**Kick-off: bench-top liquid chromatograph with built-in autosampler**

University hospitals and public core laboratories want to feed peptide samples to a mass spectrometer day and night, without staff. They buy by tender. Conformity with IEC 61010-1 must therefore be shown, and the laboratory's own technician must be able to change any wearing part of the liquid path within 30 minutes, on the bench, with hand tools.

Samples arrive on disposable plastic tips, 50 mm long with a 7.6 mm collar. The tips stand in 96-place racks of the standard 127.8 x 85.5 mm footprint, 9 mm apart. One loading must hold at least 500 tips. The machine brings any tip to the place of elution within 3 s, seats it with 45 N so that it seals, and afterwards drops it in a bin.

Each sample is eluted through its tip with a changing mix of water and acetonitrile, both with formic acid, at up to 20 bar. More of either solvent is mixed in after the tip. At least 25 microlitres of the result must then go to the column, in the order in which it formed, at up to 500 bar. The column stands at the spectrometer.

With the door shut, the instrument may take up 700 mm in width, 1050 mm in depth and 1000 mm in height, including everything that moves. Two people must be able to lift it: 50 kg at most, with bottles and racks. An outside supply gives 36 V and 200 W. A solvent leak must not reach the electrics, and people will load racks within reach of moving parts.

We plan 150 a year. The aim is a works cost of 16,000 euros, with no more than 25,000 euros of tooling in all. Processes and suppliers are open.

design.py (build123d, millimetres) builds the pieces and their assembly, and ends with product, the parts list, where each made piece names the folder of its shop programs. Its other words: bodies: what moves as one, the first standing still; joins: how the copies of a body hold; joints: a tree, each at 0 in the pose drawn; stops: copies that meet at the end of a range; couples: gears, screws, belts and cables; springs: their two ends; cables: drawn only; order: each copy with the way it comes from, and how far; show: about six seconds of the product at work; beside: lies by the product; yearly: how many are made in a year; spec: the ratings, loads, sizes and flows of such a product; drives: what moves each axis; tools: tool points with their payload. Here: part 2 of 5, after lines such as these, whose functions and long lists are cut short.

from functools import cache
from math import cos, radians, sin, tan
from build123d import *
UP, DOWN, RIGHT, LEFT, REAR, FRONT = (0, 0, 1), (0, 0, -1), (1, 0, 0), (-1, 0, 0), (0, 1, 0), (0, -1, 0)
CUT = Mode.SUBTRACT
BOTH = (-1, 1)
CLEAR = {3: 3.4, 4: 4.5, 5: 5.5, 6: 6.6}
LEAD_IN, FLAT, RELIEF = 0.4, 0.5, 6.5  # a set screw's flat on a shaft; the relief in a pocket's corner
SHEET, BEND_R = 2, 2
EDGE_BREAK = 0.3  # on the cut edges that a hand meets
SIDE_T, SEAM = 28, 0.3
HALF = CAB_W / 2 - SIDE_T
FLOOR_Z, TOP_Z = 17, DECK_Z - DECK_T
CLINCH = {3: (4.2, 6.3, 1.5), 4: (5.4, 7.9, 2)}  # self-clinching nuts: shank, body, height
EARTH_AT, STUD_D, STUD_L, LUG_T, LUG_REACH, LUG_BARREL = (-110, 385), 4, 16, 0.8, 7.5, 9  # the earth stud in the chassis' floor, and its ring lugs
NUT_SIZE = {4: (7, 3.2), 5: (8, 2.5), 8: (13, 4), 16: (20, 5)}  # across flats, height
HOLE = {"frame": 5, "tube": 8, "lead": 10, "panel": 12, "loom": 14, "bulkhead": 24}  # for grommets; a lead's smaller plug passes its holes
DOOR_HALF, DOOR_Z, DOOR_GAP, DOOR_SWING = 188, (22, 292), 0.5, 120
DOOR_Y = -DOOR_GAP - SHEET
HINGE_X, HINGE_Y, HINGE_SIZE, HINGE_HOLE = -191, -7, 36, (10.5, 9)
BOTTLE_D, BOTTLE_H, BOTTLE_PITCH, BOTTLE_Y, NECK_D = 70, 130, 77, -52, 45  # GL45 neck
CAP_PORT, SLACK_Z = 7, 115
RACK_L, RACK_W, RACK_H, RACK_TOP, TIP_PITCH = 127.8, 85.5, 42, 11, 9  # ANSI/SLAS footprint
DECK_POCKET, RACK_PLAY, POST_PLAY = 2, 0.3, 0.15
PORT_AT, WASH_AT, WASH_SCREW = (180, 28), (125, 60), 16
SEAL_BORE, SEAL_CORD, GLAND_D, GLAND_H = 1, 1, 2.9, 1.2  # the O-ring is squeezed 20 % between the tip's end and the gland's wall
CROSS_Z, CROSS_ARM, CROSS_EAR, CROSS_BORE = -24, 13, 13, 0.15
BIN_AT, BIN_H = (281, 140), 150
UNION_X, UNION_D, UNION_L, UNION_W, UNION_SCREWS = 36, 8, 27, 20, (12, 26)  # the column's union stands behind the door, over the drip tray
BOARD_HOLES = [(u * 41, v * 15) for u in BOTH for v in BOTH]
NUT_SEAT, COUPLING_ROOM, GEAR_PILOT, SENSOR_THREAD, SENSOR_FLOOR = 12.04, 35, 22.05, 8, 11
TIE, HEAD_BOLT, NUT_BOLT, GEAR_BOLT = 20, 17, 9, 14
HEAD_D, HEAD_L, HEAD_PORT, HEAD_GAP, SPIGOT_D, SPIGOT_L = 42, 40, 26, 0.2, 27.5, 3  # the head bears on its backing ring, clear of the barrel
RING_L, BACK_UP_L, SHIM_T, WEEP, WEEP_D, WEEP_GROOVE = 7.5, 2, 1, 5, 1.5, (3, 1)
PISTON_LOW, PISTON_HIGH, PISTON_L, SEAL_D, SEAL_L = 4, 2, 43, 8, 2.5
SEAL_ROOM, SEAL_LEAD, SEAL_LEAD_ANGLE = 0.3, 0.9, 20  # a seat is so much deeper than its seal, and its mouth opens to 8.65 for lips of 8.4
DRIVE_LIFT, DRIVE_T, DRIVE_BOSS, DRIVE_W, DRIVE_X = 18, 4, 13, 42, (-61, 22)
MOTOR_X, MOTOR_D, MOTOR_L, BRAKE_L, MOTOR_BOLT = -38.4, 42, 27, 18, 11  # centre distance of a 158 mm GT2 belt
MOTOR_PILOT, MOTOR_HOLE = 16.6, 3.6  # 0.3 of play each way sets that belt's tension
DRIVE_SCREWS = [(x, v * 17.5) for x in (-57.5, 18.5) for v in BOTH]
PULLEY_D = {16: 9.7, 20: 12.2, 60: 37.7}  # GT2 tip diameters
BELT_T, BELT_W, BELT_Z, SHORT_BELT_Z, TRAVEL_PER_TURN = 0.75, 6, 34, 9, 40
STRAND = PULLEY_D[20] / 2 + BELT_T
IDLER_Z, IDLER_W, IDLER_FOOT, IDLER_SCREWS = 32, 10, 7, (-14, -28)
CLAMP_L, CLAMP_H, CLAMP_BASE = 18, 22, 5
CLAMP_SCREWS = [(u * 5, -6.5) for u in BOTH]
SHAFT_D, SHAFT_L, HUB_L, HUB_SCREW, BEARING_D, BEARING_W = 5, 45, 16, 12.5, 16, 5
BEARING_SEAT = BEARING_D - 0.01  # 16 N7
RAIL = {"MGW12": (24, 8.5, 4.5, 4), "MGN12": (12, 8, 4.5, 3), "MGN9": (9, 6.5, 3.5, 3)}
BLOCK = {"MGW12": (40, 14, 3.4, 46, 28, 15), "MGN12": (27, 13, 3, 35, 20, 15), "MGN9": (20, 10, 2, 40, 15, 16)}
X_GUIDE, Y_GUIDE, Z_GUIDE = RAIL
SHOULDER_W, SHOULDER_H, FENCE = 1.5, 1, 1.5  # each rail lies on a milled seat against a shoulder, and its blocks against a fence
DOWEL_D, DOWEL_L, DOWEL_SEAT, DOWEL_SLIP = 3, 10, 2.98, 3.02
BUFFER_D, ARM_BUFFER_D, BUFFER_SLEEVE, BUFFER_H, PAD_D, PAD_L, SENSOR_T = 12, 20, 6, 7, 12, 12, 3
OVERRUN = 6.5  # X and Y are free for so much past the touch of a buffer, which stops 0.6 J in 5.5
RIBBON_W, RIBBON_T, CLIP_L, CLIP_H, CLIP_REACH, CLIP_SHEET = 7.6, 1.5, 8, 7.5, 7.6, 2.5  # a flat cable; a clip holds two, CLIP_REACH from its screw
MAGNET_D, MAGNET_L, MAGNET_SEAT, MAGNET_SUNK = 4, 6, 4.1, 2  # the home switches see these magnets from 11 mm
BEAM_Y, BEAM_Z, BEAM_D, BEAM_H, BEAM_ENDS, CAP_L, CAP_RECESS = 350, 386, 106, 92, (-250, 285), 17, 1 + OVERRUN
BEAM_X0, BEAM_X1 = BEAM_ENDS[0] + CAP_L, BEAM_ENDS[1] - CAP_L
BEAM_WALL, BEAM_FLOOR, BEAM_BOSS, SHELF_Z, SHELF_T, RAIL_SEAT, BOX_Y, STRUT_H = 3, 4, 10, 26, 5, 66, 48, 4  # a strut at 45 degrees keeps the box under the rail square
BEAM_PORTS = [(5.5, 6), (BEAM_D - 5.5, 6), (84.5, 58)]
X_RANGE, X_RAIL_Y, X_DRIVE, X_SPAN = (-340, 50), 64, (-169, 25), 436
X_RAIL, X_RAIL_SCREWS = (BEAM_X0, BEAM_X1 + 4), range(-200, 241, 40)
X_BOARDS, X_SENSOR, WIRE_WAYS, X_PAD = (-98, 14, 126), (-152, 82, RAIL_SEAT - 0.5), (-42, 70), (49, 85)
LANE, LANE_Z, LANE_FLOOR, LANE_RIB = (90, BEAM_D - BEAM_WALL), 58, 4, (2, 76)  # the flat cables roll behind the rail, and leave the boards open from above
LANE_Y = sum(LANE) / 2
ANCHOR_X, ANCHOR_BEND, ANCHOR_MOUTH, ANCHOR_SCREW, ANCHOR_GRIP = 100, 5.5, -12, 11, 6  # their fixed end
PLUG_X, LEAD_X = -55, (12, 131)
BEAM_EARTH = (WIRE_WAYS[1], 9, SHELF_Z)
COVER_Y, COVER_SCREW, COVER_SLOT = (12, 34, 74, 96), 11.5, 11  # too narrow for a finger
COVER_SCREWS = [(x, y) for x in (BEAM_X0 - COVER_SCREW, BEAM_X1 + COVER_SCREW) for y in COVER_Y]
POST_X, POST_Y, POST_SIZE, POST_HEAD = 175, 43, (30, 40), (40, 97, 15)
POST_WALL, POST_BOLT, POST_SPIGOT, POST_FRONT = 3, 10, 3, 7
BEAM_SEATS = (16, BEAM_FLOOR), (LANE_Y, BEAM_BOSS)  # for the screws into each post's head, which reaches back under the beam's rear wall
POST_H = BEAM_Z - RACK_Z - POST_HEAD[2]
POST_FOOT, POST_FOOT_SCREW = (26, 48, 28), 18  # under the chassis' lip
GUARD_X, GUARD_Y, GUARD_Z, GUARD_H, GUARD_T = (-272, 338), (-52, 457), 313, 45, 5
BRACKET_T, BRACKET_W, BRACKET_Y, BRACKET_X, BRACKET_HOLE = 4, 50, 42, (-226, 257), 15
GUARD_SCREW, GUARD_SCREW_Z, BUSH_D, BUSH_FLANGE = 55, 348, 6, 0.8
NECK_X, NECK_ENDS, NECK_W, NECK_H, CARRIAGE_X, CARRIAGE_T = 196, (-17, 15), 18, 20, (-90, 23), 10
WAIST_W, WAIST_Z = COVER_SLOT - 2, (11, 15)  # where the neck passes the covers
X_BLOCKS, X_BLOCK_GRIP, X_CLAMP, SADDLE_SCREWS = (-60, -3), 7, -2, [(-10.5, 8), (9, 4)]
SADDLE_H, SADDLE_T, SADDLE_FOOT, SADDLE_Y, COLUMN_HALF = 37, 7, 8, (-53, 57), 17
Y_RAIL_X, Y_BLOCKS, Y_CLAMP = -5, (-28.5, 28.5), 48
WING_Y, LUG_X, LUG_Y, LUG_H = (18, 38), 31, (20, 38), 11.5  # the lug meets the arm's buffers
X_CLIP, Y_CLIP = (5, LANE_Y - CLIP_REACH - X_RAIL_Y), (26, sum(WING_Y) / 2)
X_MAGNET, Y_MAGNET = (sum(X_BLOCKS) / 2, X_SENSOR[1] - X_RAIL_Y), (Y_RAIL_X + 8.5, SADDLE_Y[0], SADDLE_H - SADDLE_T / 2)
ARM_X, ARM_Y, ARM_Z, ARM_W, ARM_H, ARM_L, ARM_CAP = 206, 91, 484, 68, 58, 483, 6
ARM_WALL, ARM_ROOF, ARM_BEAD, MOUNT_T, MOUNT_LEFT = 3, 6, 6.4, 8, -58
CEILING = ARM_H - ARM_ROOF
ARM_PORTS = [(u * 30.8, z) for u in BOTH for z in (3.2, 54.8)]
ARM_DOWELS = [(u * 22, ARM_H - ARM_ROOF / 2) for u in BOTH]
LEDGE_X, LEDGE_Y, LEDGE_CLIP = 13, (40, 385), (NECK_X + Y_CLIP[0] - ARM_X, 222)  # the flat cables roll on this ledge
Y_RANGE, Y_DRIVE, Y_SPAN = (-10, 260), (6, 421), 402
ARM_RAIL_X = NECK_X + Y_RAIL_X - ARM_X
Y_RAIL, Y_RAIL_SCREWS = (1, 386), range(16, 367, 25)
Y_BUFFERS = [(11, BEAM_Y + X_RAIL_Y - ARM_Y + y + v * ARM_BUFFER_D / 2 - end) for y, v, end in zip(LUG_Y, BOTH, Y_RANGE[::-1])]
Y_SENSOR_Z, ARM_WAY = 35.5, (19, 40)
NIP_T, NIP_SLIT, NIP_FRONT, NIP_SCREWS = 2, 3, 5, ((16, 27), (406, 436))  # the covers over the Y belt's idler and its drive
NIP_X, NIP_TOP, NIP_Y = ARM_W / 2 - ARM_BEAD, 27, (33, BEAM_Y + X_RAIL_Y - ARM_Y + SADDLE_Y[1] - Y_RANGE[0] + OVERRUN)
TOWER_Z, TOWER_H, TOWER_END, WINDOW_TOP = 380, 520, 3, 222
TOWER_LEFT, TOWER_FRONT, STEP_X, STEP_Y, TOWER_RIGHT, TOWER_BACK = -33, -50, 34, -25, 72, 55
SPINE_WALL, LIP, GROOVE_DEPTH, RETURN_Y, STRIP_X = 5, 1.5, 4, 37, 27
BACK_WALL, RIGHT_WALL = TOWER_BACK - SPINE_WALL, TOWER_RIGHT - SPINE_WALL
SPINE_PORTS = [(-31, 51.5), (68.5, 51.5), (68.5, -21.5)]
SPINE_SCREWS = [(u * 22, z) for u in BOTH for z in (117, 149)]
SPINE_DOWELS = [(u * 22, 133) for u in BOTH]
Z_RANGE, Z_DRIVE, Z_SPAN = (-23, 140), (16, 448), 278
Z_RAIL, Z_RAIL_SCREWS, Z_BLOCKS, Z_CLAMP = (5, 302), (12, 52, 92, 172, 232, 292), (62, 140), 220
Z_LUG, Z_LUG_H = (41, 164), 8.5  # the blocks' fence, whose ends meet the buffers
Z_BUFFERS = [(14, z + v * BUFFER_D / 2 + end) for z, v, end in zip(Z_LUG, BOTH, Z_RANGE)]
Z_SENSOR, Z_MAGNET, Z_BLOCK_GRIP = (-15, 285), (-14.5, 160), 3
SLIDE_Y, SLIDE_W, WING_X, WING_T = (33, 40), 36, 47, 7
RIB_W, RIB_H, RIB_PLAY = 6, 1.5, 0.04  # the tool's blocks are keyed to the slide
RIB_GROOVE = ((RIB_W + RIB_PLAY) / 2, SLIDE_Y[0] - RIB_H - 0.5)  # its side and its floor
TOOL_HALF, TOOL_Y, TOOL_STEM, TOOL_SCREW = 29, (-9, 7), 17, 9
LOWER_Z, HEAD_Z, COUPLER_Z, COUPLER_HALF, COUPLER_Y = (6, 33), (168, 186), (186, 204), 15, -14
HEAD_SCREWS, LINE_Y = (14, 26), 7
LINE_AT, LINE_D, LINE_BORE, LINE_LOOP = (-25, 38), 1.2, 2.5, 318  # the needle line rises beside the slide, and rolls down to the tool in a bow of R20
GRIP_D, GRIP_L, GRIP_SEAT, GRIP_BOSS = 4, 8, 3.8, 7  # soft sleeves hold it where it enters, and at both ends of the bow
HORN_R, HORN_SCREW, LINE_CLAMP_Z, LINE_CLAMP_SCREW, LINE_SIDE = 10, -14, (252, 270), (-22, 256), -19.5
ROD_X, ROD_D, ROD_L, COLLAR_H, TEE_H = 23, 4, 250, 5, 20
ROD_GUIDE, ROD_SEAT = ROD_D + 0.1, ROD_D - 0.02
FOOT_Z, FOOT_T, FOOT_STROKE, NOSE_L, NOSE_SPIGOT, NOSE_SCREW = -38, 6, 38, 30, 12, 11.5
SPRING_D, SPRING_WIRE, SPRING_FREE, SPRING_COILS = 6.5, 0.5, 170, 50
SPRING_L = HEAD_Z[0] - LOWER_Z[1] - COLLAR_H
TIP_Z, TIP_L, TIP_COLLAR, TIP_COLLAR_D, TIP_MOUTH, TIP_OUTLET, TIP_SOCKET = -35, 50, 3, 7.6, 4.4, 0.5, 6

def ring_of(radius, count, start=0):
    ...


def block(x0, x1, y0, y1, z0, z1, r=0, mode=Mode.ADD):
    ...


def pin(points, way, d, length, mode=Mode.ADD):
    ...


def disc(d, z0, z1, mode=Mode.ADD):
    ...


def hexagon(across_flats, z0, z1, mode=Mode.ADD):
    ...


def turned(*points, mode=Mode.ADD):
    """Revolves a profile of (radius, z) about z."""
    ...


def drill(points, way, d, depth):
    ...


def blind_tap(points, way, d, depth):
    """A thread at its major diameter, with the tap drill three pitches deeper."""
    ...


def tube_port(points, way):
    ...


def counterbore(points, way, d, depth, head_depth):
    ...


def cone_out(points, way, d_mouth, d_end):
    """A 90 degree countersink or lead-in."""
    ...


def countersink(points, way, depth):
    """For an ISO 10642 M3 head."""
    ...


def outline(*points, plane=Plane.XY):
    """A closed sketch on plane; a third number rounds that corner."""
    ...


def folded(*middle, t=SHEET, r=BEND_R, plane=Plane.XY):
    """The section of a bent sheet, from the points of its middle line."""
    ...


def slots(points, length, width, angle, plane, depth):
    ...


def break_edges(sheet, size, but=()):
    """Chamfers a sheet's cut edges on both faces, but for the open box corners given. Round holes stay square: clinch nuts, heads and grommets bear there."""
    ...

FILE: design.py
def seal_seat(z, depth):
    """Its lead-in closes the seal's lips without cutting them."""
    r, mouth = SEAL_D / 2, SEAL_D / 2 + SEAL_LEAD * tan(radians(SEAL_LEAD_ANGLE))
    turned((0, z), (mouth, z), (r, z + SEAL_LEAD), (r, z + depth + SEAL_ROOM), (0, z + depth + SEAL_ROOM), mode=CUT)


def make_pump_head(piston):
    """The back-up ring follows the seal into its seat, so the seal's heel lies beyond the lead-in."""
    r, spigot = HEAD_D / 2, SPIGOT_D / 2 - 0.02
    with BuildPart() as part:
        turned((0, -SPIGOT_L), (spigot - LEAD_IN, -SPIGOT_L), (spigot, -SPIGOT_L + LEAD_IN), (spigot, HEAD_GAP), (r - 0.5, HEAD_GAP), (r, HEAD_GAP + 0.5), (r, HEAD_L - 1), (r - 1, HEAD_L), (0, HEAD_L))
        seal_seat(-SPIGOT_L, BACK_UP_L + SEAL_L)
        drill([(0, 0, -SPIGOT_L)], UP, piston + 0.3, HEAD_L)
        blind_tap([(0, 0, HEAD_L)], DOWN, SENSOR_THREAD, SENSOR_FLOOR - 3)  # M8 x 1; the pressure sensor seals on its flat floor
        tube_port([(0, r, HEAD_PORT)], FRONT)
        drill([(0, r, HEAD_PORT)], FRONT, 1.8, r)
        drill([(u * HEAD_BOLT, 0, 0) for u in BOTH], UP, CLEAR[4], HEAD_L)
    return part.part


def make_backing_ring(piston):
    """It clears the piston, and bears the main seal's back-up ring. What passes that seal is stopped by the second, and drains by the weep hole and the groove."""
    r, bore = SPIGOT_D / 2 - 0.03, piston / 2 + 0.5
    low, high, root = WEEP - WEEP_GROOVE[0] / 2, WEEP + WEEP_GROOVE[0] / 2, r - WEEP_GROOVE[1]
    with BuildPart() as part:
        turned((bore, 0), (r - 0.2, 0), (r, 0.2), (r, low), (root, low), (root, high), (r, high), (r, RING_L), (bore, RING_L))
        seal_seat(0, SEAL_L)
        drill([(0, -r, WEEP)], REAR, WEEP_D, r)
    return part.part


# ---------------------------------------------------------------- belt drive

def make_drive_block():
    with BuildPart() as part:
        block(*DRIVE_X, -DRIVE_W / 2, DRIVE_W / 2, 0, DRIVE_T, r=3)
        disc(22, DRIVE_T, DRIVE_BOSS)
        drill([(0, 0, 0)], UP, BEARING_SEAT, DRIVE_BOSS)
        cone_out([(0, 0, DRIVE_BOSS)], DOWN, BEARING_SEAT + 0.6, BEARING_SEAT)
        cone_out([(0, 0, 0)], UP, BEARING_SEAT + 0.6, BEARING_SEAT)
        drill([(MOTOR_X, 0, 0)], UP, MOTOR_PILOT, DRIVE_T)
        drill([(x, y, 0) for x, y in motor_screws()], UP, MOTOR_HOLE, DRIVE_T)
        drill([(x, y, 0) for x, y in DRIVE_SCREWS], UP, CLEAR[3], DRIVE_T)
    return part.part


def make_idler_bracket():
    half = IDLER_W / 2
    with BuildPart() as part:
        block(IDLER_SCREWS[1] - 8, half, -half, half, 0, IDLER_FOOT, r=1)
        block(-half, half, -half, half, IDLER_FOOT, IDLER_Z, r=1)
        blind_tap([(0, 0, IDLER_Z)], DOWN, 5, 11.5)
        slots([(x, 0) for x in IDLER_SCREWS], 9, CLEAR[4], 0, Plane.XY, IDLER_FOOT)  # sets the belt's tension
    return part.part


def make_belt_clamp():
    """The belt's back lies at y = 0, and its teeth sit in the grooves of the inner jaw. It is pushed in past a barb."""
    half, floor, barb = CLAMP_L // 2, 13.8, CLAMP_H - 1.7
    with BuildPart() as part:
        block(-half, half, -10, 4.5, 0, CLAMP_BASE, r=1)
        block(-half, half, -3, 4.5, CLAMP_BASE, CLAMP_H, r=1)
        extrude(outline((0, floor), (BELT_T + 0.05, floor), (BELT_T + 0.05, CLAMP_H), (-0.4, CLAMP_H), (0.3, barb + 0.5), (0.3, barb), (0, barb), plane=Plane.YZ), half, both=True, mode=CUT)
        drill([(x, BELT_T + 0.2, floor) for x in range(-half, half + 1, 2)], UP, 1.1, CLAMP_H - floor)
        drill([(x, y, 0) for x, y in CLAMP_SCREWS], UP, CLEAR[3], CLAMP_BASE)
    return part.part


def make_ribbon_clip():
    """Two flat cables run along x, and are pinched under its finger. The screw comes through the piece that it stands on."""
    near, far = CLIP_REACH - RIBBON_W / 2 - 0.2, CLIP_REACH + RIBBON_W / 2
    with BuildPart() as part:
        block(-CLIP_L / 2, CLIP_L / 2, -3, far, 0, CLIP_H, r=1)
        block(-CLIP_L / 2, CLIP_L / 2, near, far, 0, 2 * RIBBON_T - 0.2, mode=CUT)
        disc(2.3, 0, CLIP_H, CUT)
    return part.part


# ---------------------------------------------------------------- X beam

def beam_section():
    w, box, duct, edge, ledge = BEAM_WALL, BOX_Y + BEAM_WALL, SHELF_Z - SHELF_T, X_RAIL_Y + RAIL[X_GUIDE][0] / 2, X_SENSOR[2]
    shoulder = (edge + SHOULDER_W, ledge), (edge + SHOULDER_W, RAIL_SEAT + SHOULDER_H), (edge, RAIL_SEAT + SHOULDER_H), (edge, RAIL_SEAT)
    (near, far), rib, under, boss = LANE, LANE[0] - LANE_RIB[0], LANE_Z - LANE_FLOOR, BEAM_PORTS[2][0] - 5.5
    lane = (far, LANE_Z, 0.5), (near, LANE_Z, 0.5), (near, LANE_RIB[1], 0.5), (rib, LANE_RIB[1], 0.5), (rib, ledge, 0.5)
    with BuildSketch() as section:
        add(outline((0, 0, 2), (BEAM_D, 0, 2), (BEAM_D, BEAM_H), (far, BEAM_H), *lane, *shoulder, (BOX_Y, RAIL_SEAT), (BOX_Y, SHELF_Z, 1), (w, SHELF_Z, 0.5), (w, BEAM_H), (0, BEAM_H)))
        add(outline((9, BEAM_FLOOR), (near, BEAM_FLOOR), (near, BEAM_BOSS, 1), (far, BEAM_BOSS, 0.5), (far, under, 0.5), (box + under - duct, under, 3),
                    (box, duct, 3), (w, duct, 2), (w, BEAM_BOSS, 1), (9, BEAM_BOSS, 2)), mode=CUT)
        add(outline((box, duct + STRUT_H, 1), (boss, duct + STRUT_H + boss - box, 2), (boss, RAIL_SEAT - 6, 1), (box, RAIL_SEAT - 6, 2)), mode=CUT)
    return section.sketch


def make_beam():
    on_shelf = [(X_DRIVE[0] + u, X_DRIVE[1] + v) for u, v in DRIVE_SCREWS] + [(x + u, X_DRIVE[1] + v) for x in X_BOARDS for u, v in BOARD_HOLES]
    with BuildPart() as part:
        extrude(Plane.YZ.offset(BEAM_X0) * beam_section(), BEAM_X1 - BEAM_X0, dir=RIGHT)
        for x, way in ((BEAM_X0, RIGHT), (BEAM_X1, LEFT)):
            blind_tap([(x, y, z) for y, z in BEAM_PORTS], way, 4, 11)
        drill([(x, X_RAIL_Y, RAIL_SEAT) for x in X_RAIL_SCREWS], DOWN, 4, 6)
        blind_tap([X_SENSOR], DOWN, 3, 6.5)
        drill([(x, y, SHELF_Z) for x, y in on_shelf], DOWN, 3, SHELF_T)
        drill([(X_DRIVE[0] + X_SPAN + u, X_DRIVE[1], SHELF_Z) for u in IDLER_SCREWS] + [BEAM_EARTH], DOWN, 4, SHELF_T)
        drill([(ANCHOR_X, LANE_Y, LANE_Z)], DOWN, HOLE["panel"], LANE_FLOOR)
        drill([(ANCHOR_X + ANCHOR_SCREW, LANE_Y, LANE_Z)], DOWN, 3, LANE_FLOOR)
        for y, z in BEAM_SEATS:
            counterbore([(u * POST_X, y, RAIL_SEAT) for u in BOTH], DOWN, 6, RAIL_SEAT, RAIL_SEAT - z)
        drill([(x, X_DRIVE[1], SHELF_Z) for x in WIRE_WAYS], DOWN, HOLE["loom"], SHELF_T)
        drill([(PLUG_X, POST_Y, 0)], UP, 16, BEAM_FLOOR)  # M16 x 1.5 for the socket
        drill([(x, POST_Y, 0) for x in LEAD_X], UP, HOLE["lead"], BEAM_FLOOR)
        drill([(x, BRACKET_Y + v * BRACKET_HOLE, 0) for x in BRACKET_X for v in BOTH], UP, 4, BEAM_FLOOR)
    return part.part


def make_beam_cap(side):
    """x = 0 is the face that meets the beam."""
    def span(a, b):
        return sorted((side * a, side * b))

    with BuildPart() as part:
        block(*span(0, CAP_L), 0, BEAM_D, 0, BEAM_H)
        fillet(part.edges().filter_by(Axis.Z).group_by(Axis.X)[-(side > 0)], 5)
        block(*span(0, CAP_L - 4), 11, BEAM_PORTS[2][0] - 5.5, 4, BEAM_H - 14, mode=CUT)
        block(*span(0, CAP_L - 4), LANE[0], BEAM_D - 4, 14, BEAM_H - 14, mode=CUT)
        block(*span(0, PAD_L + 1), X_PAD[0] - PAD_D / 2 - 2, X_PAD[0] + PAD_D / 2 + 2, BEAM_H - 14, BEAM_H, mode=CUT)  # the buffer swells into this
        block(*span(0, CAP_RECESS), BEAM_WALL, BEAM_D - BEAM_WALL, RAIL_SEAT - 1, BEAM_H, mode=CUT)
        counterbore([(side * CAP_L, y, z) for y, z in BEAM_PORTS], (-side, 0, 0), 4, CAP_L, 6)
        drill([(side * COVER_SCREW, y, BEAM_H) for y in COVER_Y], DOWN, 2.4, 10)
    return part.part


def make_beam_cover(side, edge_break=EDGE_BREAK):
    """Parted along the slot, so that the front half (side -1) comes off belt and boards with the arm in place."""
    ends = NECK_X + X_RANGE[0] + NECK_ENDS[0] - OVERRUN - 1, NECK_X + X_RANGE[1] + CARRIAGE_X[1] + 3
    with BuildPart() as part:
        block(*BEAM_ENDS, 0, BEAM_D, 0, SHEET, r=5)
        block(*ends, X_RAIL_Y - COVER_SLOT / 2, X_RAIL_Y + COVER_SLOT / 2, 0, SHEET, r=2, mode=CUT)
        drill([(x, y, 0) for x, y in COVER_SCREWS], UP, CLEAR[3], SHEET)
        block(*BEAM_ENDS, *sorted((X_RAIL_Y + side * SEAM, X_RAIL_Y - side * BEAM_D)), 0, SHEET, mode=CUT)
        break_edges(part, edge_break)
    return part.part


def make_ribbon_anchor():
    """An elbow whose spigot lines the hole in the lane's floor. The flat cables are slid in from behind, and its channel pinches them."""
    half, gap = (LANE[1] - LANE[0]) / 2 - 0.6, RIBBON_T - 0.1
    outer, inner, top = ANCHOR_BEND + gap, ANCHOR_BEND - gap, ANCHOR_BEND + gap + 3
    channel = (gap, -top), (gap, outer, outer), (ANCHOR_MOUTH - 1, outer), (ANCHOR_MOUTH - 1, inner), (-gap, inner, inner), (-gap, -top)
    with BuildPart() as part:
        block(ANCHOR_MOUTH, ANCHOR_SCREW + 5, -half, half, 0, top)
        disc(HOLE["panel"] - 0.4, -LANE_FLOOR - 1, 0)
        extrude(outline(*channel, plane=Plane.XZ.offset(RIBBON_W / 2 + 0.1)), 2 * half, dir=REAR, mode=CUT)
        fillet(part.edges().filter_by(Axis.Y).group_by(Axis.X)[0].filter_by_position(Axis.Z, 1, top - 1), 1)
        counterbore([(ANCHOR_SCREW, 0, top)], DOWN, 3, top, top - ANCHOR_GRIP)
    return part.part


def make_post_foot():
    """Takes the post's moment into the chassis' wall. z = 0 bears under the lip, and x points to the wall."""
    (width, length, high), wall = POST_FOOT, HALF - SHEET - POST_X
    with BuildPart() as part:
        block(wall - width, wall, -length / 2, length / 2, -high, 0, r=1)
        block(wall - BEND_R - 0.5, wall, -length / 2, length / 2, -BEND_R - 0.5, 0, mode=CUT)  # clears the bend
        drill([(0, v * POST_BOLT, 0) for v in BOTH], DOWN, CLEAR[6], high)
        blind_tap([(wall, v * POST_FOOT_SCREW, -high / 2) for v in BOTH], LEFT, 5, 11.5)
    return part.part


def make_post():
    x, y = (size / 2 for size in POST_SIZE)
    with BuildPart() as part:
        block(-x, x, -y, y, 0, POST_H)
        block(-x + POST_WALL, x - POST_WALL, -y + POST_WALL, y - POST_WALL, 0, POST_H, mode=CUT)
    return part.part


def make_post_head():
    (width, length, high), (x, y) = POST_HEAD, (size / 2 - POST_WALL - POST_PLAY for size in POST_SIZE)
    with BuildPart() as part:
        block(-width / 2, width / 2, POST_FRONT - POST_Y, POST_FRONT - POST_Y + length, 0, high, r=4)
        block(-x, x, -y, y, -POST_SPIGOT, 0, r=3)
        drill([(0, v * POST_BOLT, high) for v in BOTH], DOWN, 6, high + POST_SPIGOT)
        drill([(0, y - POST_Y, 0) for y, _ in BEAM_SEATS], UP, 6, high)
    return part.part


def make_guard():
    left, right, front = GUARD_X[0] + GUARD_T / 2, GUARD_X[1] - GUARD_T / 2, GUARD_Y[0] + GUARD_T / 2
    with BuildPart() as part:
        extrude(folded((left, GUARD_Y[1]), (left, front), (right, front), (right, GUARD_Y[1]), t=GUARD_T, r=6), GUARD_H, dir=UP)
        for x, way in zip(GUARD_X, (RIGHT, LEFT)):
            drill([(x, BEAM_Y + BRACKET_Y + v * GUARD_SCREW, GUARD_SCREW_Z - GUARD_Z) for v in BOTH], way, BUSH_D + 0.2, GUARD_T)
    return part.part


def make_guard_bracket(side):
    """The origin lies between its two screws, on the beam's underside."""
    k, t, top = side > 0, BRACKET_T, -BRACKET_T / 2
    face = GUARD_X[k] - side * GUARD_T - BRACKET_X[k]
    leg, screw_z = face - side * t / 2, GUARD_SCREW_Z - BEAM_Z
    path = [(-9, top), (24, top), (24, -54), (leg, -54), (leg, screw_z + 7)] if k else [(9, top), (leg, top), (leg, screw_z - 7)]
    with BuildPart() as part:
        extrude(folded(*path, t=t, r=t, plane=Plane.XZ), BRACKET_W / 2, both=True)
        with BuildSketch(Plane.YZ.offset(leg)) as bar:  # its screws stand far apart, to carry the guard's overhang
            with Locations((0, screw_z)):
                SlotCenterToCenter(2 * GUARD_SCREW, 14)
        extrude(bar.sketch, t / 2, both=True)
        drill([(0, v * BRACKET_HOLE, 0) for v in BOTH], DOWN, CLEAR[4], t)
        drill([(face, v * GUARD_SCREW, screw_z) for v in BOTH], (-side, 0, 0), 4, t)
    return part.part


def make_x_carriage():
    """Of steel, because the whole moment of the tip's seating passes its waist. A thin finger reaches back over the lane: the flat cables lie on it as far as the neck."""
    (left, right), side, front, finger, lane = CARRIAGE_X, BLOCK[X_GUIDE][0] / 2, -30, X_CLIP[0] - CLIP_L / 2 - 1, LANE[1] - 1.5 - X_RAIL_Y
    back, step = side + 1.5, (NECK_ENDS[1], -NECK_W / 2)
    with BuildPart() as part:
        extrude(outline((left, front, 2), (right, front, 2), (right, lane, 2), (finger, lane, 2), (finger, back, 5.5), (left, back, 2)), CLIP_SHEET, dir=UP)
        extrude(outline((left, front, 2), (right, front, 2), (right, step[1]), (*step, 5.5), (step[0], back, 2), (left, back, 2)), CARRIAGE_T, dir=UP)
        block(left, right, -side - FENCE, -side, -FENCE, 0)
        block(*NECK_ENDS, -NECK_W / 2, NECK_W / 2, CARRIAGE_T, NECK_H, r=2)
        for v in BOTH:
            block(*NECK_ENDS, *sorted((v * WAIST_W / 2, v * NECK_W / 2)), *WAIST_Z, mode=CUT)
        counterbore([(x + u, v, CARRIAGE_T) for x in X_BLOCKS for u, v in block_holes(X_GUIDE)], DOWN, 3, CARRIAGE_T, CARRIAGE_T - X_BLOCK_GRIP)
        drill([(*X_CLIP, 0)], UP, CLEAR[3], CLIP_SHEET)
        drill([(x, 0, 0) for x, _ in SADDLE_SCREWS], UP, 5, NECK_H)
        drill([(*X_MAGNET, 0)], UP, MAGNET_SEAT, MAGNET_SUNK)
        drill([(X_CLAMP + u, X_DRIVE[1] + STRAND - X_RAIL_Y - v, 0) for u, v in CLAMP_SCREWS], UP, 3, CARRIAGE_T)
    return part.part


def make_saddle():
    """Its wing carries the stop lug and the flat cables' clip."""
    under, top, half, column = SADDLE_H - SADDLE_T, SADDLE_H + FENCE, BLOCK[Y_GUIDE][0] / 2, 4
    left, fence, right, wing = Y_RAIL_X - half, Y_RAIL_X + half, Y_RAIL_X + half + FENCE, Y_CLIP[0] + CLIP_REACH + RIBBON_W / 2
    plan = [(left, SADDLE_Y[0], 2), (right, SADDLE_Y[0]), (right, -19), (column, -16, 6.5), (column, WING_Y[0], 6.5), (wing, WING_Y[0], 2), (wing, WING_Y[1], 2),
            (right, WING_Y[1], 6.5), (right, SADDLE_Y[1]), (left, SADDLE_Y[1], 2)]
    with BuildPart() as part:
        extrude(outline(*plan, plane=Plane.XY.offset(SADDLE_FOOT)), under - SADDLE_FOOT, dir=UP)
        block(*NECK_ENDS, -COLUMN_HALF, COLUMN_HALF, SADDLE_FOOT, under, mode=Mode.INTERSECT)
        block(*NECK_ENDS, -12, 12, -1.5, SADDLE_FOOT)
        extrude(outline(*plan, plane=Plane.XY.offset(under)), top - under, dir=UP)
        block(left, fence, *SADDLE_Y, SADDLE_H, top, mode=CUT)
        block(right + 1, LUG_X, *LUG_Y, top, SADDLE_H + LUG_H, r=1)
        block(*NECK_ENDS, -NECK_W / 2 - 0.03, NECK_W / 2 + 0.03, -1.5, 0, mode=CUT)  # locates on the neck
        for x, grip in SADDLE_SCREWS:
            counterbore([(x, 0, top)], DOWN, 5, top, top - grip)
        counterbore([(*Y_CLIP, SADDLE_H + LUG_H)], DOWN, 3, LUG_H + SADDLE_T, LUG_H + SADDLE_T - CLIP_SHEET)
        drill([Y_MAGNET], REAR, MAGNET_SEAT, MAGNET_L)
        drill([(Y_RAIL_X + v, y + u, under) for y in Y_BLOCKS for u, v in block_holes(Y_GUIDE)], UP, CLEAR[3], SADDLE_T)
        drill([(ARM_X + Y_DRIVE[0] - STRAND - NECK_X + v, Y_CLAMP + u, under) for u, v in CLAMP_SCREWS], UP, 3, SADDLE_T)
    return part.part


# ---------------------------------------------------------------- Y arm

def arm_section():
    x, inner, bead, edge = ARM_W / 2, ARM_W / 2 - ARM_WALL, ARM_BEAD, ARM_RAIL_X - RAIL[Y_GUIDE][0] / 2
    shoulder = (edge - SHOULDER_W, CEILING), (edge - SHOULDER_W, CEILING - SHOULDER_H), (edge, CEILING - SHOULDER_H), (edge, CEILING)
    wall = [(inner, CEILING, 1.5), (inner, bead, 1), (x - bead, bead, 1)]
    return outline(*wall, (x - bead, CLIP_SHEET), (LEDGE_X, CLIP_SHEET, 1), (LEDGE_X, 0, 1), (x, 0, 1), (x, ARM_H, 2), (-x, ARM_H, 2), (-x, 0, 1), (bead - x, 0, 1),
                   *[(-u, v, r) for u, v, r in wall[::-1]], *shoulder)


def make_arm():
    roof_threads = {3: [(ARM_RAIL_X, y) for y in Y_RAIL_SCREWS] + [(Y_DRIVE[0] - v, Y_DRIVE[1] - u) for u, v in DRIVE_SCREWS],
                    4: [(Y_DRIVE[0], Y_DRIVE[1] - Y_SPAN - u) for u in IDLER_SCREWS] + Y_BUFFERS}
    with BuildPart() as part:
        extrude(Plane.XZ * arm_section(), ARM_L, dir=REAR)
        chamfer(part.edges().group_by(Axis.Y)[-1], EDGE_BREAK)  # the sawn end, which lies flush with its cap
        for ends in ((-10, LEDGE_Y[0]), (LEDGE_Y[1], ARM_L + 10)):  # lets the drive and the covers in
            block(0, NIP_X, *ends, 0, CLIP_SHEET, r=6, mode=CUT)
        drill([(ARM_W / 2, y, ARM_BEAD / 2) for pair in NIP_SCREWS for y in pair], LEFT, CLEAR[3], ARM_BEAD)
        for y, way in ((0, REAR), (ARM_L, FRONT)):
            blind_tap([(x, y, z) for x, z in ARM_PORTS], way, 3, 9)
        drill([(x, 0, z) for x, z in ARM_DOWELS], REAR, DOWEL_SLIP, DOWEL_L / 2 + 1)
        for d, points in roof_threads.items():
            drill([(x, y, ARM_H) for x, y in points], DOWN, d, ARM_ROOF)
            cone_out([(x, y, ARM_H) for x, y in points], DOWN, d + 2 * EDGE_BREAK, d)
        drill([(*LEDGE_CLIP, 0)], UP, CLEAR[3], CLIP_SHEET)
    return part.part


def nip_fittings(wall, pair, y0, y1):
    """Slits for the belt in a cover's wall, which open upward, and a rib for its two screws."""
    for x in (Y_DRIVE[0] + u * (STRAND - BELT_T / 2) for u in BOTH):
        block(x - NIP_SLIT / 2, x + NIP_SLIT / 2, wall, wall + NIP_T, CEILING - BELT_Z - BELT_W - 2, CEILING, mode=CUT)
    block(NIP_X - 9.5, NIP_X, y0, y1, 0, ARM_BEAD)
    drill([(NIP_X, y, ARM_BEAD / 2) for y in pair], LEFT, 2.4, 8)


def make_idler_cover():
    """Boxes the idler in from below. Above, its walls stand too close to the bracket for a finger."""
    left, right, rear = Y_DRIVE[0] - 12, NIP_X - 9.5, NIP_Y[0]
    with BuildPart() as part:
        block(left, right, NIP_FRONT, rear, 0, NIP_TOP)
        block(left + NIP_T, right - NIP_T, NIP_FRONT + NIP_T, rear - NIP_T, NIP_T, NIP_TOP, mode=CUT)
        nip_fittings(rear - NIP_T, NIP_SCREWS[0], NIP_FRONT, rear)
    return part.part

def make_drive_cover():
    """A floor under pulleys and motor, and a wall ahead of them. The leads pass beside the wall."""
    left, front, rear = SEAM - NIP_X, NIP_Y[1], ARM_L - SEAM
    with BuildPart() as part:
        block(left, NIP_X, front, rear, 0, ARM_BEAD)
        block(left + NIP_T, NIP_X - NIP_T, front, rear - NIP_T, NIP_T, ARM_BEAD, mode=CUT)
        block(left, NIP_X, front, front + NIP_T, 0, CEILING - SHOULDER_H - 0.5)
        extrude(outline((front, 0), (front + 30, 0), (front, CEILING - 10), plane=Plane.YZ.offset(left)), NIP_T, dir=RIGHT)
        nip_fittings(front, NIP_SCREWS[1], front, NIP_SCREWS[1][1] + 4)
        slots([(Y_DRIVE[0] + 7 * k, Y_DRIVE[1] - MOTOR_X) for k in range(-3, 3)], 30, 3, 90, Plane.XY, NIP_T)  # cool the motor
    return part.part


def make_arm_cap():
    with BuildPart() as part:
        block(-ARM_W / 2, ARM_W / 2, 0, ARM_H, 0, ARM_CAP, r=2)
        block(-ARM_W / 2 + 8, ARM_W / 2 - 8, 4, ARM_H - 4, 3, ARM_CAP, r=3, mode=CUT)
        drill([(x, z, 0) for x, z in ARM_PORTS], UP, CLEAR[3], ARM_CAP)
    return part.part


def make_tower_mount():
    """Seen from the front: x and y are the arm's x and z."""
    with BuildPart() as part:
        block(MOUNT_LEFT, ARM_W / 2 + 2, -2, ARM_H + 2, 0, MOUNT_T, r=2)
        counterbore([(x, z, MOUNT_T) for x, z in ARM_PORTS], DOWN, 3, MOUNT_T, 3.5)
        drill([(PORT_AT[0] + x - ARM_X, TOWER_Z + z - ARM_Z, 0) for x, z in SPINE_SCREWS], UP, 4, MOUNT_T)
        drill([(PORT_AT[0] + x - ARM_X, TOWER_Z + z - ARM_Z, 0) for x, z in SPINE_DOWELS] + [(x, z, 0) for x, z in ARM_DOWELS], UP, DOWEL_SEAT, MOUNT_T)
        drill([(ARM_RAIL_X, Y_SENSOR_Z, 0)], UP, 3, MOUNT_T)
        drill([(*ARM_WAY, 0)], UP, HOLE["panel"], MOUNT_T)
    return part.part


# ---------------------------------------------------------------- Z tower

def tower_plan():
    left, front = TOWER_LEFT - LIP, TOWER_FRONT - LIP
    return [(left, front, 5), (STEP_X, front, 1), (STEP_X, STEP_Y, 1), (TOWER_RIGHT, STEP_Y, 4), (TOWER_RIGHT, TOWER_BACK, 4), (left, TOWER_BACK, 2)]


def spine_section():
    """The cover and the window slide into the two grooves from above."""
    left, front, play = TOWER_LEFT - LIP, TOWER_FRONT - LIP, SEAM
    with BuildSketch() as section:
        add(outline((STRIP_X, front), *tower_plan()[1:], (left, RETURN_Y), (left + SPINE_WALL, RETURN_Y), (left + SPINE_WALL, BACK_WALL, 4), (RIGHT_WALL, BACK_WALL, 4),
                    (RIGHT_WALL, STEP_Y + 3, 6), (STEP_X - 3, STEP_Y + 3, 2), (STEP_X - 3, front + SPINE_WALL, 1), (STRIP_X, front + SPINE_WALL)))
        with Locations((TOWER_LEFT + SHEET / 2, RETURN_Y)):
            Rectangle(SHEET + 2 * play, 2 * GROOVE_DEPTH, mode=CUT)
        with Locations((STRIP_X, TOWER_FRONT + SHEET / 2)):
            Rectangle(2 * GROOVE_DEPTH, SHEET + 2 * play, mode=CUT)
        with Locations(((RAIL[Z_GUIDE][0] + SHOULDER_W) / 2, BACK_WALL - SHOULDER_H / 2)):
            Rectangle(SHOULDER_W, SHOULDER_H)
    return section.sketch


def make_spine():
    top = TOWER_H - TOWER_END
    with BuildPart() as part:
        extrude(Plane.XY.offset(TOWER_END) * spine_section(), top - TOWER_END, dir=UP)
        for z, way in ((TOWER_END, UP), (top, DOWN)):
            blind_tap([(x, y, z) for x, y in SPINE_PORTS], way, 3, 8.5)
        drill([(x, BACK_WALL, z) for x, z in [(0, z) for z in Z_RAIL_SCREWS] + [Z_SENSOR, LINE_CLAMP_SCREW]], REAR, 3, SPINE_WALL)
        drill([(x, BACK_WALL, z) for x, z in Z_BUFFERS], REAR, 4, SPINE_WALL)
        drill([(x, BACK_WALL, z) for x, z in SPINE_DOWELS], REAR, DOWEL_SLIP, SPINE_WALL)
        drill([(x, BACK_WALL, z) for x, z in SPINE_SCREWS], REAR, CLEAR[4], SPINE_WALL)
        drill([(ARM_X + ARM_WAY[0] - PORT_AT[0], BACK_WALL, ARM_Z + ARM_WAY[1] - TOWER_Z)], REAR, HOLE["panel"], SPINE_WALL)
        drill([(RIGHT_WALL, Z_DRIVE[0] - v, Z_DRIVE[1] - u) for u, v in DRIVE_SCREWS], RIGHT, 3, SPINE_WALL)
        drill([(RIGHT_WALL, Z_DRIVE[0], Z_DRIVE[1] - Z_SPAN - u) for u in IDLER_SCREWS], RIGHT, 4, SPINE_WALL)
    return part.part


def make_tower_skin(height):
    """The white cover and the clear window have one section."""
    x, y, depth = TOWER_LEFT + SHEET / 2, TOWER_FRONT + SHEET / 2, GROOVE_DEPTH - SEAM
    with BuildPart() as part:
        extrude(folded((x, RETURN_Y + depth), (x, y), (STRIP_X + depth, y), r=2.5), height, dir=UP)
    return part.part


def make_tower_cap():
    x, y = TOWER_LEFT + SHEET + SEAM, TOWER_FRONT + SHEET + SEAM
    with BuildPart() as part:
        extrude(outline(*tower_plan()), TOWER_END, dir=UP)
        extrude(folded((x + 1, RETURN_Y - 2), (x + 1, y + 1), (STRIP_X - 2, y + 1), r=1), 5, dir=DOWN)  # backs the cover's corner
        countersink([(u, v, TOWER_END) for u, v in SPINE_PORTS], DOWN, TOWER_END)
    return part.part


def make_tower_frame():
    left, right, front, back, side, step = -TOOL_HALF - 1, TOOL_HALF + 2, TOWER_FRONT + 6, SLIDE_Y[1] + 3, -SLIDE_W / 2 - 1, TOOL_Y[1] + 7
    with BuildPart() as part:
        extrude(outline(*tower_plan()), TOWER_END, dir=UP)
        extrude(outline((left, front, 3), (right, front, 3), (right, back, 3), (side, back, 3), (side, step, 3), (left, step, 3)), TOWER_END, dir=UP, mode=CUT)
        drill([(u, v, 0) for u, v in SPINE_PORTS] + [(LINE_AT[0], LINE_AT[1] + HORN_SCREW, 0)], UP, CLEAR[3], TOWER_END)
        drill([(*LINE_AT, 0)], UP, GRIP_BOSS + 0.2, TOWER_END)
    return part.part


def grip_seat(point, depth):
    """The needle line's way down from point, with a seat for its sleeve."""
    drill([point], DOWN, GRIP_SEAT, GRIP_L)
    drill([point], DOWN, LINE_BORE, depth)


def make_line_horn():
    """Under the tower's frame. The needle line leaves round its flare, whichever way X and Y draw it."""
    throat, top = LINE_BORE / 2, GRIP_L + 2
    with BuildPart() as part:
        block(TOWER_LEFT - LIP - LINE_AT[0], LINE_SIDE - LINE_AT[0], HORN_SCREW - 4, HORN_R, -HORN_R, 0, r=2)
        disc(GRIP_BOSS, 0, top)
        with BuildSketch(Plane.XZ) as flare:
            with BuildLine():
                Polyline((throat, 0), (0, 0), (0, -HORN_R), (throat + HORN_R, -HORN_R))
                RadiusArc((throat + HORN_R, -HORN_R), (throat, 0), HORN_R)
            make_face()
        revolve(flare.sketch, Axis.Z, mode=CUT)
        grip_seat((0, 0, top), top)
        drill([(0, HORN_SCREW, 0)], DOWN, 2.4, 8)
    return part.part


def make_line_clamp():
    """Holds the fixed end of the needle line's bow, out from the spine's back wall."""
    (low, high), left, foot = LINE_CLAMP_Z, LINE_AT[0] - 0.5, BACK_WALL - 4
    with BuildPart() as part:
        block(left, LINE_SIDE + 0.5, foot, BACK_WALL, low, high)
        block(left, LINE_SIDE + 0.5, LINE_AT[1], foot, high - GRIP_L - 2, high)
        pin([(*LINE_AT, high)], DOWN, GRIP_BOSS, GRIP_L + 2)
        grip_seat((*LINE_AT, high), GRIP_L + 2)
        drill([(LINE_CLAMP_SCREW[0], BACK_WALL, LINE_CLAMP_SCREW[1])], FRONT, CLEAR[3], BACK_WALL - foot)
    return part.part


def make_z_slide():
    half, (front, back), low, high = SLIDE_W / 2, SLIDE_Y, Z_CLAMP - 10, Z_CLAMP + 10
    with BuildPart() as part:
        extrude(outline((-half, LOWER_Z[0], 2), (half, LOWER_Z[0], 2), (half, low, 6), (WING_X + WING_T, low), (WING_X + WING_T, high), (-half, high, 2),
                        plane=Plane.XZ.offset(-front)), back - front, dir=REAR)
        block(WING_X, WING_X + WING_T, 25, front, low, high)
        block(-RIB_W / 2, RIB_W / 2, front - RIB_H, front, LOWER_Z[0], COUPLER_Z[1])
        block(BLOCK[Z_GUIDE][0] / 2, half - 0.5, back, back + Z_LUG_H, *Z_LUG)
        counterbore([(v, front, z + u) for z in Z_BLOCKS for u, v in block_holes(Z_GUIDE)], REAR, 3, back - front, back - front - Z_BLOCK_GRIP)
        drill([(Z_MAGNET[0], back, Z_MAGNET[1])], FRONT, MAGNET_SEAT, MAGNET_SUNK)
        drill([(u * TOOL_SCREW, front, sum(z) / 2) for u in BOTH for z in (LOWER_Z, COUPLER_Z)], REAR, 4, back - front)
        drill([(WING_X, Z_DRIVE[0] + STRAND - v, Z_CLAMP + u) for u, v in CLAMP_SCREWS], RIGHT, 3, WING_T)
    return part.part


def tool_block(levels, back):
    """A cross bar that guides the foot's rods, on a stem that reaches back to the slide."""
    right = [(TOOL_HALF, TOOL_Y[0], 4), (TOOL_HALF, TOOL_Y[1], 4), (TOOL_STEM, TOOL_Y[1], 5.5), (TOOL_STEM, back, 1)]
    extrude(outline(*right, *[(-x, y, r) for x, y, r in right[::-1]], plane=Plane.XY.offset(levels[0])), levels[1] - levels[0], dir=UP)
    drill([(u * ROD_X, 0, levels[0]) for u in BOTH], UP, ROD_GUIDE, levels[1] - levels[0])


def rib_groove(levels):
    block(-RIB_GROOVE[0], RIB_GROOVE[0], RIB_GROOVE[1], SLIDE_Y[0], *levels, mode=CUT)


def make_needle_block():
    with BuildPart() as part:
        tool_block(LOWER_Z, SLIDE_Y[0])
        rib_groove(LOWER_Z)
        drill([(0, 0, LOWER_Z[0])], UP, 6, LOWER_Z[1] - LOWER_Z[0])
        counterbore([(u * TOOL_SCREW, TOOL_Y[0], sum(LOWER_Z) / 2) for u in BOTH], REAR, 4, SLIDE_Y[0] - TOOL_Y[0], 4)
    return part.part


def make_tool_head():
    with BuildPart() as part:
        tool_block(HEAD_Z, RIB_GROOVE[1])
        drill([(0, 0, HEAD_Z[0])], UP, 6.2, HEAD_Z[1] - HEAD_Z[0])
        drill([(0, LINE_Y, HEAD_Z[0])], UP, LINE_BORE, HEAD_Z[1] - HEAD_Z[0])
        drill([(0, y, HEAD_Z[0]) for y in HEAD_SCREWS], UP, CLEAR[4], HEAD_Z[1] - HEAD_Z[0])
    return part.part


def make_tool_coupling():
    with BuildPart() as part:
        block(-COUPLER_HALF, COUPLER_HALF, COUPLER_Y, SLIDE_Y[0], *COUPLER_Z, r=1.5)
        rib_groove(COUPLER_Z)
        counterbore([(u * TOOL_SCREW, COUPLER_Y, sum(COUPLER_Z) / 2) for u in BOTH], REAR, 4, SLIDE_Y[0] - COUPLER_Y, 4)
        blind_tap([(0, y, COUPLER_Z[0]) for y in HEAD_SCREWS], UP, 4, 8.5)
        grip_seat((0, LINE_Y, COUPLER_Z[1]), COUPLER_Z[1] - COUPLER_Z[0])
    return part.part


def make_foot_bar():
    with BuildPart() as part:
        extrude(outline((-TOOL_HALF, -9, 6), (TOOL_HALF, -9, 6), (TOOL_HALF, 7.5, 6), (-TOOL_HALF, 7.5, 6)), FOOT_T, dir=UP)
        drill([(u * ROD_X, 0, 0) for u in BOTH], UP, ROD_SEAT, FOOT_T)
        drill([(0, 0, 0)], UP, NOSE_SPIGOT, FOOT_T)
        countersink([(u * NOSE_SCREW, 0, FOOT_T) for u in BOTH], DOWN, FOOT_T)
    return part.part


def make_foot_nose():
    r = NOSE_SPIGOT / 2 - 0.04
    with BuildPart() as part:
        turned((4.25, FOOT_T), (r - LEAD_IN, FOOT_T), (r, FOOT_T - LEAD_IN), (r, 0), (18, 0), (18, -3), (12, -15), (12, -22), (9, -NOSE_L), (4.25, -NOSE_L))
        blind_tap([(u * NOSE_SCREW, 0, 0) for u in BOTH], DOWN, 3, 7.5)
    return part.part


def make_foot_spring():
    with BuildPart() as part:
        disc(SPRING_D, 0, SPRING_L)
        disc(SPRING_D - 2 * SPRING_WIRE, 0, SPRING_L, CUT)
    return part.part


# ---------------------------------------------------------------- bought parts

@cache
def make_screw(standard, d, length):
    with BuildPart() as part:
        if standard == "ISO4762":
            head, high = {3: 5.5, 4: 7, 5: 8.5, 6: 10}[d], d
            turned((0, -length), (d / 2, -length), (d / 2, 0), (head / 2, 0), (head / 2, high), (0, high))
        elif standard == "ISO7380":
            head, high = 1.9 * d, 0.55 * d
            turned((0, -length), (d / 2, -length), (d / 2, 0), (head / 2, 0), (head / 2, 0.15 * high), (0.38 * head, 0.7 * high), (0.24 * head, high), (0, high))
        elif standard == "ISO10642":
            high = 0
            turned((0, -length), (d / 2, -length), (d / 2, -0.62 * d), (1.12 * d, 0), (0, 0))
        elif standard == "TAPPING":
            high = 2.4
            turned((0, -length), (d / 2, 2.3 - length), (d / 2, 0), (2.75, 0), (2.75, 1.4), (1.8, high), (0, high))
        else:
            high = 0
            disc(d, -length, 0)
        hexagon({"ISO4762": 0.8, "ISO4026": 0.5}.get(standard, 0.6) * d, high - 0.4 * d, high, CUT)
    return part.part


def make_sleeve(outer, bore, length):
    with BuildPart() as part:
        disc(outer, 0, length)
        if bore:
            disc(bore, 0, length, CUT)
    return part.part


def make_clinch_nut(d):
    shank, body, high = CLINCH[d]
    with BuildPart() as part:
        turned((d / 2, -0.9), (shank / 2, -0.9), (shank / 2, 0), (body / 2, 0), (body / 2, high), (d / 2, high))
    return part.part


def make_spacer(length):
    with BuildPart() as part:
        hexagon(5, 0, length)
        disc(3, -5, 0)
        disc(3, max(length - 7, 1), length, CUT)
    return part.part


def make_nut(d):
    across_flats, high = NUT_SIZE[d]
    with BuildPart() as part:
        hexagon(across_flats, 0, high)
        disc(d, 0, high, CUT)
    return part.part


def make_lug(d):
    """A toothed ring, with its barrel bent up."""
    with BuildPart() as part:
        disc(2 * d, 0, LUG_T)
        block(0, LUG_REACH, -1.5, 1.5, 0, LUG_T)
        pin([(LUG_REACH, 0, 0)], UP, 4, LUG_BARREL)
        disc(d + 0.3, 0, LUG_T, CUT)
    return part.part


def make_foot():
    with BuildPart() as part:
        turned((2.25, 0), (14, 0), (12, -FLOOR_Z), (5, -FLOOR_Z), (5, -6), (2.25, -6))
    return part.part


def make_grommet(hole, bore, wall):
    r, lip = hole / 2, 1.2
    with BuildPart() as part:
        turned((bore / 2, -lip), (r + lip, -lip), (r + lip, 0), (r, 0), (r, wall), (r + lip, wall), (r + lip, wall + lip), (bore / 2, wall + lip))
    return part.part


def make_guard_bush():
    with BuildPart() as part:
        turned((2.15, -GUARD_T + 0.2), (BUSH_D / 2, -GUARD_T + 0.2), (BUSH_D / 2, 0), (5.5, 0), (5.5, BUSH_FLANGE), (2.15, BUSH_FLANGE))
    return part.part


def make_union():
    """Its nut draws it against the bracket. A 10-32 port at each end."""
    with BuildPart() as part:
        disc(UNION_D, -UNION_L / 2, UNION_L / 2)
        hexagon(NUT_SIZE[UNION_D][0], 0, NUT_SIZE[UNION_D][1])
        for side in BOTH:
            tube_port([(0, 0, side * UNION_L / 2)], (0, 0, -side))
        disc(CROSS_BORE, -UNION_L / 2, UNION_L / 2, CUT)
    return part.part


def make_port_seal():
    with BuildPart() as part:
        Torus((SEAL_BORE + SEAL_CORD) / 2, SEAL_CORD / 2)
    return part.part


def make_hinge_leaf(side):
    """The pin is the z axis; the fixed leaf (side -1) carries it, and the stop."""
    half, base, knuckle = HINGE_SIZE / 2, -HINGE_Y + (DOOR_Y if side > 0 else 0), 7
    with BuildPart() as part:
        block(*sorted((side * 4.3, side * half)), 0, base, -half, half)
        fillet(part.edges().filter_by(Axis.Y).group_by(Axis.X)[-(side > 0)], 3)
        if side > 0:
            disc(8, -knuckle, knuckle)
            block(0, 5, 0, 4, -knuckle, knuckle)
            disc(3.1, -knuckle, knuckle, CUT)
        else:
            disc(8, -half, half)
            block(-5, 0, 0, base, -half, half)
            extrude(outline((0, 0), (-6, 0), (6 * cos(radians(DOOR_SWING)), -6 * sin(radians(DOOR_SWING)))), half, both=True)
            disc(8.5, -knuckle - 0.1, knuckle + 0.1, CUT)
            block(-4.3, 0, 0, base, -knuckle - 0.1, knuckle + 0.1, mode=CUT)
            disc(3, -half, half)
        countersink([(side * HINGE_HOLE[0], 0, v * HINGE_HOLE[1]) for v in BOTH], REAR, base)
    return part.part


def make_bottle():
    def wall(r, neck, floor):
        with BuildSketch(Plane.XZ) as half:
            with BuildLine():
                FilletPolyline((0, floor), (r, floor), (r, 74), radius=6)
                Spline((r, 74), (neck, 104), tangents=((0, 1), (-0.6, 1)))
                Polyline((neck, 104), (neck, BOTTLE_H), (0, BOTTLE_H), (0, floor))
            make_face()
        return half.sketch

    with BuildPart() as part:
        revolve(wall(BOTTLE_D / 2, 20, 0), Axis.Z)
        disc(NECK_D, BOTTLE_H - 20, BOTTLE_H)
        revolve(wall(BOTTLE_D / 2 - 2.5, 16.5, 3), Axis.Z, mode=CUT)
    return part.part


def make_bottle_cap(d, high, ribs):
    """z = 0 is the bottle's rim."""
    with BuildPart() as part:
        turned((NECK_D / 2, 4 - high), (d / 2, 4 - high), (d / 2, 2.5), (d / 2 - 1.5, 4), (18, 4), (18, 2), (NECK_D / 2, 2))
        drill([(x, y, 7 - high) for x, y in ring_of(d / 2 + 0.6, ribs)], UP, 100 / ribs, high)
    return part.part


def make_cap_insert(ports, nuts):
    holes = [(x, y, 0) for x, y in ring_of(CAP_PORT, 2)[2 - ports:]]
    with BuildPart() as part:
        turned((0, 0), (22, 0), (22, 2), (17.8, 2), (17.8, 5), (0, 5))
        if nuts:
            pin(holes, UP, 8, 12)
        drill(holes, UP, 3.4, 12)
    return part.part


def make_rack_box():
    x, y = RACK_L / 2, RACK_W / 2
    with BuildPart() as part:
        block(-x, x, -y, y, 0, RACK_H, r=4)
        block(-x + 1.2, x - 1.2, -y + 1.2, y - 1.2, 1.2, RACK_H, r=2.8, mode=CUT)
    return part.part


def make_rack_top():
    x, y = RACK_L / 2, RACK_W / 2
    with BuildPart() as part:
        block(-x, x, -y, y, 0, RACK_TOP, r=4)
        block(-x + 1.2, x - 1.2, -y + 1.2, y - 1.2, 0, RACK_TOP - 2, r=2.8, mode=CUT)
        for side in BOTH:
            block(*sorted((side * (x - 3), side * x)), -24, 24, RACK_TOP, RACK_TOP + 6)
        with Locations((0, 0, RACK_TOP)), GridLocations(TIP_PITCH, TIP_PITCH, 12, 8):
            Hole(2.8, 3)
    return part.part


def make_tip():
    collar = TIP_COLLAR_D / 2
    with BuildPart() as part:
        turned((TIP_MOUTH / 2, 0), (collar, 0), (collar, -TIP_COLLAR), (2.7, -TIP_COLLAR), (2.7, -7), (0.6, -TIP_L), (TIP_OUTLET / 2, -TIP_L), (TIP_MOUTH / 2, -TIP_SOCKET))
    return part.part


def make_bin():
    def taper(wall):
        with BuildSketch(Plane.XY.offset(wall)) as floor:
            RectangleRounded(86 - 2 * wall, 104 - 2 * wall, 10 - wall)
        with BuildSketch(Plane.XY.offset(BIN_H)) as mouth:
            RectangleRounded(110 - 2 * wall, 128 - 2 * wall, 10 - wall)
        return [floor.sketch, mouth.sketch]

    with BuildPart() as part:
        loft(taper(0))
        block(-58, 58, -67, 67, BIN_H - 5, BIN_H, r=12)
        block(-55.5, 55.5, -64.5, 64.5, BIN_H - 26, BIN_H - 5, r=10.5)
        loft(taper(1.5), mode=CUT)
    return part.part


def rail_section(size, play=0):
    width, high = RAIL[size][:2]
    right = [(width / 2 + play, 0), (width / 2 + play, high - 3.4 + play), (width / 2 - 1 + play, high - 2.4), (width / 2 + play, high - 1.4 - play), (width / 2 + play, high + play)]
    return outline(*right, *[(-y, z) for y, z in right[::-1]], plane=Plane.YZ)


def make_rail(size, ends, screws):
    _, high, sunk, d = RAIL[size]
    with BuildPart() as part:
        extrude(Pos(ends[0]) * rail_section(size), ends[1] - ends[0], dir=RIGHT)
        drill([(x, 0, 0) for x in screws], UP, d + 0.5, high)
        drill([(x, 0, high) for x in screws], DOWN, 2 * d, sunk)
    return part.part


def make_rail_block(size):
    width, high, gap, length, _, _ = BLOCK[size]
    with BuildPart() as part:
        block(-length / 2, length / 2, -width / 2, width / 2, gap, high)
        extrude(rail_section(size, 0.03), length, both=True, mode=CUT)
        drill([(u, v, high) for u, v in block_holes(size)], DOWN, 3, 4)
    return part.part


def make_pulley(teeth, flanged=True):
    d = PULLEY_D[teeth]
    flange = round(d + 3.6) if flanged else d - 2
    with BuildPart() as part:
        disc(d, 1.5, 8.5)
        drill([(x, y, 1.5) for x, y in ring_of(d / 2 - 0.2, teeth)], UP, 1.1, 7)
        disc(8, 0, 0.5)
        disc(flange, 0.5, 1.5)
        disc(flange, 8.5, 9.5)
        disc(min(flange, 16), 9.5, HUB_L)
        disc(SHAFT_D, 0, HUB_L, CUT)
        drill([(0, 0, HUB_SCREW)], REAR, 3, 8)
    return part.part
